Subject: Flexible shaft coupling for our motor and pump sets

Hello,

We build small oil-transfer pump sets for workshops and need our own flexible shaft coupling between motor and pump. We expect to use 20,000 a year.

The motor gives 1.5 kW at 1,750 rpm. Please allow for 9 N m continuous, in either direction, with the jolt of starting softened. Both shafts are 1/2 in, with 1/8 in square keys, and stand out 30 mm. Our bases are simple weldments, so expect the shafts to be up to 0.3 mm out of line and half a degree out of true. Our fitters set the spacing to within 0.3 mm.

The coupling must fit under our guard: no more than 50 mm across and 65 mm long, with nothing standing out that could catch a sleeve. It hangs on small motor bearings, so keep it under 550 g.

The sets work indoors, in oil mist, and the coupling can reach 80 °C. Nobody will grease it. If whatever softens the drive wears out, the pump must keep turning until someone can stop it properly. The mechanic should then be able to buy the worn part over any bearing counter, not only from us. For service, the pump can be drawn back 30 mm along its base.

We are aiming at a works cost of $8 for a complete coupling.

You would be making it in a general engineering works with machining, press, welding and finishing shops. Outside, there are the usual suppliers of castings, forgings, powder metal parts, sheet work, plastics, rubber, springs and fasteners.

Regards,
Purchasing, pump sets

**Design reasoning**

**What the pump set asks of the joint**

1.5 kW at 1,750 rpm is 1,500 / 183 = 8.2 N m, so the 9 N m in the brief already holds a little reserve. Three demands narrow the choice more than torque does: the joint runs dry, it keeps driving when its soft part has gone, and that soft part is a common spare.

**Interlocking jaws, not a bonded element**

A rubber tyre clamped between two flanges takes misalignment well, but when it tears the pump stops. A chain coupling keeps driving but wants grease. Pins in rubber bushes would work: three 6 mm pins on a 35 mm circle carry 9 / (3 x 0.0175) = 171 N each, or 2.9 MPa on bushes 10 mm long. They lose on cost, with three pins and three bushes to buy and fit.

I choose two hubs with three jaws each, meshed round a six-legged rubber spider. Each driving jaw squeezes a leg against a jaw of the other hub. Three legs work in one direction and the other three in reverse. Without rubber, the jaws turn about 18 degrees, meet and go on driving.

Spiders for straight-jaw couplings are sold in trade sizes. L075 is rated at 10.2 N m with nitrile of 80 Shore A, and its hub faces run 12.7 mm apart. The next size down carries about half that torque, and the next one up is about 54 mm across, too big for the guard. So the coupling is an L075, 45 mm across, and I size everything for 10.2 N m.

**Room for crooked shafts between the jaws**

The flanks of meshed jaws are parallel, with slots 7.2 mm wide for legs 6.9 mm thick. The 0.3 mm of play lets the spider go in by hand. It also gives some lost motion, which a pump does not mind.

The jaws are 11.6 mm high. Opposite each tip is a pad 0.3 mm high, which leaves 12.7 - 11.6 - 0.3 = 0.8 mm. Spacing set 0.3 mm short takes this to 0.5 mm, as does a spare spider only 12.4 mm wide. Half a degree of tilt takes 22.5 x sin 0.5° = 0.2 mm at the rim, so 0.3 mm remains.

The jaws start at a radius of 13.5 mm and the spider's core ends at 13 mm. That 0.5 mm covers the 0.3 mm offset. The jaws' inner corners have a 1.5 mm radius, which at rest keeps them at least 0.3 mm off the fillets at the leg roots. Sharp corners would stand only 0.1 mm off and cut in as the legs squeeze.

**What the rubber carries**

The flat contact on a leg runs from about 14.1 to 21.1 mm radius and is 9.7 mm high, so 68 mm². At 10.2 N m each of three legs carries 10.2 / (3 x 0.0176) = 193 N, or 2.8 MPa. I estimate that a leg gives a sixth of its thickness. With the play, that is (1.15 + 0.3) / 17.6 rad, about 5 degrees between the hubs. This has to be tested.

Nitrile suits the place. Natural rubber swells in oil, and the usual polyurethane spiders are limited to about 70 °C.

The spider is 11.5 mm wide. Dots 0.6 mm high on alternate legs, on both faces, space the hubs. Full-width legs would be pinched at the rim whenever the shafts tilt.

**Holding each hub on its shaft**

A key carries the torque and two M6 set screws stop the hub sliding. One bears on the key and keeps it in; the other bears on the shaft, 90 degrees round. A split clamping hub would grip well but needs a saw cut and a screw hole across the rim. A shrink fit would need a puller on a small motor.

The screws are 12 mm long. When tight, the higher one lies about 2.5 mm below the surface, so nothing can catch a sleeve. Both keep 10.5 mm of full thread in the hub.

The length limit would allow hub bodies 26 mm long, but each extra millimetre on both hubs adds about 20 g and the coupling would pass 550 g. I stop at 21 mm. The key pushes with 10.2 / 0.00635 = 1,600 N. The screw hole takes 5 mm out of the keyway's side, which leaves about 15.9 x 1.59 mm, or 63 MPa, against a yield point above 200 MPa.

**Making 40,000 hubs a year**

Milling jaws from bar turns much of the metal between them into chips. Sand-cast iron does not hold a 0.3 mm play in the slots, so its flanks would need machining. Die-cast aluminium is lighter, but its threads wear under repeated tightening and its jaws would batter once the spider has gone.

Pressed and sintered iron-copper steel gives finished jaws straight from the die, and 40,000 a year pays for that die. The cost aim settles it. Pressing asks for straight walls, 0.5 mm radii at the jaw roots, and a 0.2 mm flat at the foot of the tip chamfers so that the punch has no feather edge.

The die cannot form radial holes, so these are drilled and tapped next. One chucking on the lathe then gives the outer end, its 2 mm radius, a shallow cove at the screws and the bore. The keyway is broached. Reamer and broach follow the tap and take its burrs away. Tumbling, blackening and oiling finish the hub without changing its fits.

**Making the spider and buying the rest**

The spider is pressed and cured nine at a time in a two-plate mould, some 2,200 pressings a year. That is too few to justify an injection tool. A recess 20 mm across and 8 mm deep keeps the core from being a thick lump that cures long after the legs. Freezing and tumbling remove the flash. The set screws are standard hardened cup-point M6 x 12.

**Putting it together**

1. Run two screws into each hub, short of the bore and keyway.
2. Stand one hub jaws up and push the spider in until its dots touch the face.
3. Set the second hub's jaws into the free gaps and push it home.
4. On the machines, separate the hubs, slide each over its key until its inner face is level with the shaft end, and tighten one hub.
5. Refit the spider, bring the machines together until both hubs meet the dots, and tighten the other hub.

**Check against the brief**

- **9 N m, either direction:** met in the metal. With the jaw root taken as a block 9 mm deep and only 7 mm wide, 193 N at 6 mm gives about 16 MPa, against a fatigue limit above 100 MPa. The spider's life and its softening of starts are to be tested.
- **Shafts and keys:** met, with 1/2 in clearance bores and 1/8 in keyways. The 21 mm hub bodies sit wholly on the 30 mm shaft ends.
- **0.3 mm offset, half a degree, 0.3 mm spacing:** met for clearance, with 0.3 mm left at the tips and 0.2 mm at the core. Wear when misaligned is to be tested.
- **50 x 65 mm:** met, 45 x 54.7 mm.
- **Nothing standing out:** met.
- **550 g:** met, 470 g.
- **Oil mist, 80 °C, no grease:** met by the choice of nitrile, which serves to about 100 °C; ageing to be tested.
- **Drives on without rubber:** met in strength, but noisily, as the jaws meet at their outer corners. Should one pair carry everything, 10.2 / 0.0225 = 453 N gives about 40 MPa at the jaw root. How long the corners last is to be tested.
- **Common spare:** met in trade size, L075. Bought spiders must still be measured against the 7.2 mm slots and the jaws' 13.5 mm inner radius. With a spare only 12.4 mm wide, the hubs must still be set 12.7 mm apart by gauge: 0.3 mm closer than its dots, the tilted tips could touch.
- **30 mm of draw-back:** met. The spider comes out after 2 x 11.6 = 23.2 mm. Its legs are joined at the core, so the pump must be moved each time.
- **$8:** not costed. Pressed jaws, two identical hubs, a simple mould and standard screws serve it. Before release, suppliers' prices, the moulded spider's among them, and our own machining and finishing times must be added up.

Two weak spots remain. The black finish suits indoor use only, and the inch keyway takes no metric key.

design.py (build123d, millimetres) builds the pieces and their assembly, and ends with product, the parts list, where each made piece names the folder of its shop programs. Its other words: bodies: what moves as one, the first standing still; joints: a tree, each at 0 in the pose drawn; lifts_off: kept on by its weight, or free to be pulled out; order: each copy with the way it comes from, and how far; show: about six seconds of the product at work; stands: false if it is held, hung or bolted down; comes_out: pulls right out; spins: how it spins; part_of: the larger machine; yearly: how many are made in a year; spec: the ratings, loads, sizes and flows of such a product; turn: leaves its place by turning.

FILE: design.py
"""Straight-jaw flexible shaft coupling, size L075: two iron hubs meshed round a rubber spider."""
from math import cos, radians, sin, sqrt, tan

from build123d import *


OUTER_D = 45
LENGTH = 54.7
RATED_TORQUE = 10.2  # N m, with a nitrile spider of 80 Shore A
WIND_UP = 5  # degrees from hub to hub at that torque: the play closes, then three legs are squeezed by a sixth
RATED_TILT = 1  # degrees between the shafts
RATED_OFFSET = 0.38  # between the shafts

# Hub
GAP = 12.7
BODY = (LENGTH - GAP) / 2  # length without the jaws
END_RADIUS = 2
EDGE = 0.3  # chamfer at the bore's mouths
COVE_AT = 10  # from the outer end; the screws stand in the cove
COVE_RADIUS = 4
COVE_DEPTH = 0.3
PAD_HEIGHT = 0.3  # a low pad faces each jaw tip of the other hub
PAD_DRAFT = 10
TIP_CLEARANCE = 0.8  # leaves room for the rated tilt with the hubs set 0.4 too close
JAWS = 3
JAW_HEIGHT = GAP - PAD_HEIGHT - TIP_CLEARANCE
JAW_INNER_D = 27
JAW_CORNER_RADIUS = 1.5  # spares the roots of the legs
JAW_CHAMFER = 0.8  # leads the jaws in between the legs
JAW_LAND = 0.2  # flat at the chamfer's foot, for the rim of the punch
JAW_ROOT_RADIUS = 0.5
SLOT = 7.2  # between the flanks of meshed jaws
LEG_ANGLE = 180 / JAWS  # from leg to leg, and from the keyway to the first jaw
FLANK_ANGLE = LEG_ANGLE / 2
JAW_APEX = SLOT / 2 / sin(radians(FLANK_ANGLE))  # where a jaw's flanks would meet
HUB_LENGTH = BODY + JAW_HEIGHT

# Shaft seat, alike in both hubs: AGMA 9002 clearance bore for a 1/2 in shaft, ANSI B17.1 keyway for a 1/8 in square key
BORE = 12.7
KEY = 3.175
KEY_TOP = sqrt(BORE**2 - KEY**2) / 2 + KEY / 2  # from the axis
KEY_CLEARANCE = 0.13  # the standard's 0.005 in over the key
KEY_FLOOR = KEY_TOP + KEY_CLEARANCE

# Set screws, ISO 4029 M6, whose cup points bite in and lock them
SCREW_D = 6
SCREW_PITCH = 1
SCREW_LENGTH = 12  # over 1.5 d of thread in the iron
SCREW_SOCKET = 3
SCREW_SOCKET_DEPTH = 3.9
SCREW_CUP_D = 3
SCREW_CUP_ANGLE = 120
SCREW_POINT = (SCREW_D - SCREW_CUP_D) / 2  # length of the 90 degree cone
SCREW_BACKED_OFF = 1  # clear of shaft and key, so that the hub slips on
COUNTERSINK_D = 7.2  # clears the first thread all round, down in the cove too
SHAFT_SCREW_ANGLE = 90  # from the keyway
KEY_SCREW_ANGLE = 0  # second screw, over the key
SCREW_SEATS = {SHAFT_SCREW_ANGLE: BORE / 2, KEY_SCREW_ANGLE: KEY_TOP}  # the radius at which each tip bears

# Spider
SPIDER_D = 44.5
SPIDER_WIDTH = 11.5
SPIDER_EDGE_RADIUS = 0.5
CORE_D = 26
LEG = 6.9
LEG_RADIUS = 1  # at tips and roots
RECESS_D = 20
RECESS_DEPTH = 8
RECESS_DRAFT = 1
RECESS_RADIUS = 1
DOT_D = 4
DOT_CIRCLE = 31
DOT_HEIGHT = (GAP - SPIDER_WIDTH) / 2  # the dots space the hubs


def polar(radius, angle):
    return radius * cos(radians(angle)), radius * sin(radians(angle))


def radial(radius, angle):
    """A place in the plane of a hub's screws, with z pointing away from the axis."""
    return Rot(0, 0, angle) * Pos(radius, 0, COVE_AT) * Rot(0, 90, 0)


def jaw_plan(first_angle):
    """Three wedges with rounded inner corners, reaching past the hub's rim."""
    with BuildSketch() as plan:
        with PolarLocations(JAW_APEX, JAWS, first_angle):
            Polygon((0, 0), polar(OUTER_D / 2, -FLANK_ANGLE), polar(OUTER_D / 2, FLANK_ANGLE), align=None)
        Circle(JAW_INNER_D / 2, mode=Mode.SUBTRACT)
        fillet(plan.vertices().sort_by_distance((0, 0, 0))[:2 * JAWS], JAW_CORNER_RADIUS)
    return plan.sketch


def jawed_body():
    """Body, jaws and pads, which keep the faces that the pressing gives them."""
    face = Plane.XY.offset(BODY)
    with BuildPart() as body:
        with BuildSketch():
            Circle(OUTER_D)
        extrude(amount=BODY)

        # Jaws
        extrude(face * jaw_plan(LEG_ANGLE), amount=JAW_HEIGHT - JAW_CHAMFER)
        fillet(body.edges(Select.LAST).group_by(Axis.Z)[0], JAW_ROOT_RADIUS)
        with BuildSketch(face.offset(JAW_HEIGHT - JAW_CHAMFER)):
            add(jaw_plan(LEG_ANGLE))
            offset(amount=-JAW_LAND)
        extrude(amount=JAW_CHAMFER, taper=45)

        # Pads
        extrude(face * jaw_plan(0), amount=PAD_HEIGHT, taper=PAD_DRAFT)

        # Rim
        with BuildSketch():
            Circle(OUTER_D / 2)
        extrude(amount=HUB_LENGTH, mode=Mode.INTERSECT)
    return body.part


def make_hub():
    """Outer end on z = 0, jaws up, keyway toward +x."""
    with BuildPart() as hub:
        add(jawed_body())
        fillet(hub.edges().sort_by(Axis.Z)[0], END_RADIUS)
        with Locations((0, 0, COVE_AT)):
            Torus(OUTER_D / 2 - COVE_DEPTH + COVE_RADIUS, COVE_RADIUS, mode=Mode.SUBTRACT)

        # Bore and keyway
        Hole(BORE / 2)
        chamfer(hub.edges(Select.LAST).filter_by(GeomType.CIRCLE), EDGE)
        with BuildSketch():
            Rectangle(KEY_FLOOR, KEY, align=(Align.MIN, Align.CENTER))
        extrude(amount=BODY, mode=Mode.SUBTRACT)

        # Tapped holes
        with Locations([radial(OUTER_D / 2, angle) for angle in SCREW_SEATS]):
            CounterSinkHole(SCREW_D / 2, COUNTERSINK_D / 2, OUTER_D / 2, counter_sink_angle=90)
    return hub.part


def spider_plan():
    """Six straight legs round the core."""
    with BuildSketch() as star:
        with PolarLocations(0, JAWS):
            Rectangle(OUTER_D, LEG)
        Circle(SPIDER_D / 2, mode=Mode.INTERSECT)
        Circle(CORE_D / 2)
        fillet(star.vertices(), LEG_RADIUS)
    return star.sketch


def make_spider():
    """Closed face on z = 0, recess up, a dotted leg toward +x."""
    with BuildPart() as spider:
        extrude(spider_plan(), amount=SPIDER_WIDTH)
        fillet(spider.edges().filter_by(Plane.XY), SPIDER_EDGE_RADIUS)

        with BuildSketch(Plane.XY.offset(SPIDER_WIDTH)):
            Circle(RECESS_D / 2)
        extrude(amount=-RECESS_DEPTH, taper=RECESS_DRAFT, mode=Mode.SUBTRACT)
        fillet(spider.edges(Select.LAST).sort_by(Axis.Z)[0], RECESS_RADIUS)

        # Spacing dots on every other leg
        with Locations((0, 0, SPIDER_WIDTH / 2)), PolarLocations(DOT_CIRCLE / 2, JAWS):
            Cylinder(DOT_D / 2, SPIDER_WIDTH + 2 * DOT_HEIGHT)
        levels = spider.edges().group_by(Axis.Z)
        fillet(levels[0] + levels[-1], SPIDER_EDGE_RADIUS)
    return spider.part


def make_set_screw():
    """Socket end on z = 0, point toward -z."""
    with BuildPart() as screw:
        with BuildSketch():
            Circle(SCREW_D / 2)
        extrude(amount=-SCREW_LENGTH)
        chamfer(screw.edges().sort_by(Axis.Z)[0], SCREW_POINT)
        with Locations((0, 0, -SCREW_LENGTH)):
            Cone(SCREW_CUP_D / 2, 0, SCREW_CUP_D / 2 / tan(radians(SCREW_CUP_ANGLE / 2)),
                 align=(Align.CENTER, Align.CENTER, Align.MIN), mode=Mode.SUBTRACT)
        with BuildSketch():
            RegularPolygon(SCREW_SOCKET / 2, 6, major_radius=False)
        extrude(amount=-SCREW_SOCKET_DEPTH, mode=Mode.SUBTRACT)
    return screw.part


LOWER_HUB = Rot(0, 0, FLANK_ANGLE)
UPPER_HUB = Pos(0, 0, LENGTH) * Rot(0, 0, FLANK_ANGLE + LEG_ANGLE) * Rot(180, 0, 0)
SCREWS = [hub * radial(seat + SCREW_BACKED_OFF + SCREW_LENGTH, angle)
          for hub in (LOWER_HUB, UPPER_HUB) for angle, seat in SCREW_SEATS.items()]

if __name__ == "__main__":
    hub, spider, set_screw = make_hub(), make_spider(), make_set_screw()
    assembly = Compound(children=[
        LOWER_HUB * hub,  # Hub-1
        UPPER_HUB * hub,  # Hub-2
        Location((0, 0, BODY + DOT_HEIGHT)) * spider,  # Spider-1
        *[place * set_screw for place in SCREWS],  # Set screw
    ])

UP = [0, 0, 1]
MIDDLE = [0, 0, LENGTH / 2]
OUTWARD = [list(Plane(place).z_dir) for place in SCREWS]
TIGHT = 360 * SCREW_BACKED_OFF / SCREW_PITCH  # a screw's tip meets shaft or key
RUN_OUT = -360 * (OUTER_D - BORE) / 2 / SCREW_PITCH  # it leaves its thread
TWIST = [-WIND_UP / 2, WIND_UP / 2]  # of each hub against the spider
TILT = [-RATED_TILT, RATED_TILT]

product = {
    "name": "L075 jaw coupling",
    "yearly": 20000,
    "part_of": "motor and pump set",
    "stands": False,  # it can stand on end, but at work each hub hangs on a machine's shaft
    "pieces": {
        # Iron-copper powder FC-0205, blackened and oiled
        "Hub": {"folder": "hub", "material": "sintered steel", "finish": "blackened steel"},
        "Spider": {"folder": "spider", "material": "rubber NBR", "finish": "black rubber"},
        "Set screw": {"bought": f"ISO 4029 M{SCREW_D}x{SCREW_LENGTH} cup-point set screw 45H", "material": "alloy steel 42CrMo4",
                      "finish": "blackened steel", "grams": 1.8,
                      "threads": [{"male": True, "d": SCREW_D, "pitch": SCREW_PITCH,
                                   "from": [0, 0, 0], "to": [0, 0, -SCREW_LENGTH]}]},
    },
    "bodies": {"driving hub": ["Hub-1"], "spider": ["Spider-1"], "driven hub": ["Hub-2"],
               **{f"screw {n}": [f"Set screw-{n}"] for n in (1, 2, 3, 4)}},
    # Either hub may drive. The whole coupling turns with the two shafts, which belong to the machines
    "spins": {"axis": UP, "at": [0, 0, 0]},
    "joints": [
        # The legs give to torque, offset and tilt and spring back: the ranges are the ratings, and have no hard stops.
        # Nothing fastens spider or hub: stood on end they lift off, and at work the shafts keep them meshed.
        {"name": "offset", "type": "turn-slide", "on": "driving hub", "moves": "spider", "at": MIDDLE, "axis": [1, 0, 0], "about": UP,
         "range": {"slide": [-RATED_OFFSET, RATED_OFFSET], "turn": TWIST}, "lifts_off": True},
        {"name": "flex", "type": "ball", "on": "spider", "moves": "driven hub", "at": MIDDLE, "axis": UP,
         "range": {"tilt": TILT, "lean": TILT, "turn": TWIST}, "lifts_off": True},
        # Each screw ends against the machine's shaft or key; with an empty bore it would run on
        *[{"name": f"tighten {i + 1}", "type": "screw", "on": "driving hub" if i < 2 else "driven hub", "moves": f"screw {i + 1}",
           "at": list(place.position), "axis": [-v for v in OUTWARD[i]], "pitch": SCREW_PITCH, "range": [RUN_OUT, TIGHT], "comes_out": True}
          for i, place in enumerate(SCREWS)],
    ],
    "order": [
        {"put": ["Hub-1"]},
        *[{"put": [f"Set screw-{i + 1}"], "from": OUTWARD[i], "travel": OUTER_D / 2} for i in (0, 1)],
        {"put": ["Spider-1"], "from": UP, "travel": GAP},
        {"group": "driven hub", "steps": [
            {"put": ["Hub-2"]},
            *[{"put": [f"Set screw-{i + 1}"], "from": OUTWARD[i], "travel": OUTER_D / 2} for i in (2, 3)]]},
        {"put": ["@driven hub"], "from": UP, "travel": GAP},
    ],
    "show": [
        {"move": {f"tighten {n}": TIGHT for n in (1, 2, 3, 4)}, "seconds": 0.5},
        {"move": {"flex.tilt": RATED_TILT}, "seconds": 0.5},
        {"move": {"flex.tilt": -RATED_TILT}, "seconds": 0.5},
        {"move": {"flex.tilt": 0, "offset.slide": RATED_OFFSET}, "seconds": 0.5},
        {"move": {"offset.slide": 0}, "seconds": 0.5},
        {"move": {"offset.turn": TWIST[0], "flex.turn": TWIST[0]}, "seconds": 0.5},
        {"move": {"spin": 720}, "seconds": 3, "steady": True},
    ],
    "spec": {"size": [OUTER_D, OUTER_D, LENGTH], "grams": 470,  # with both hubs bored 1/2 in
             "mates": [[hub_copy, "ANSI B17.1 inch bore 1/2 in, keyway 1/8 x 1/16 in"] for hub_copy in ("Hub-1", "Hub-2")],
             "loads": [{"joint": joint, "newton_metres": RATED_TORQUE} for joint in ("offset.turn", "flex.turn")]},
}
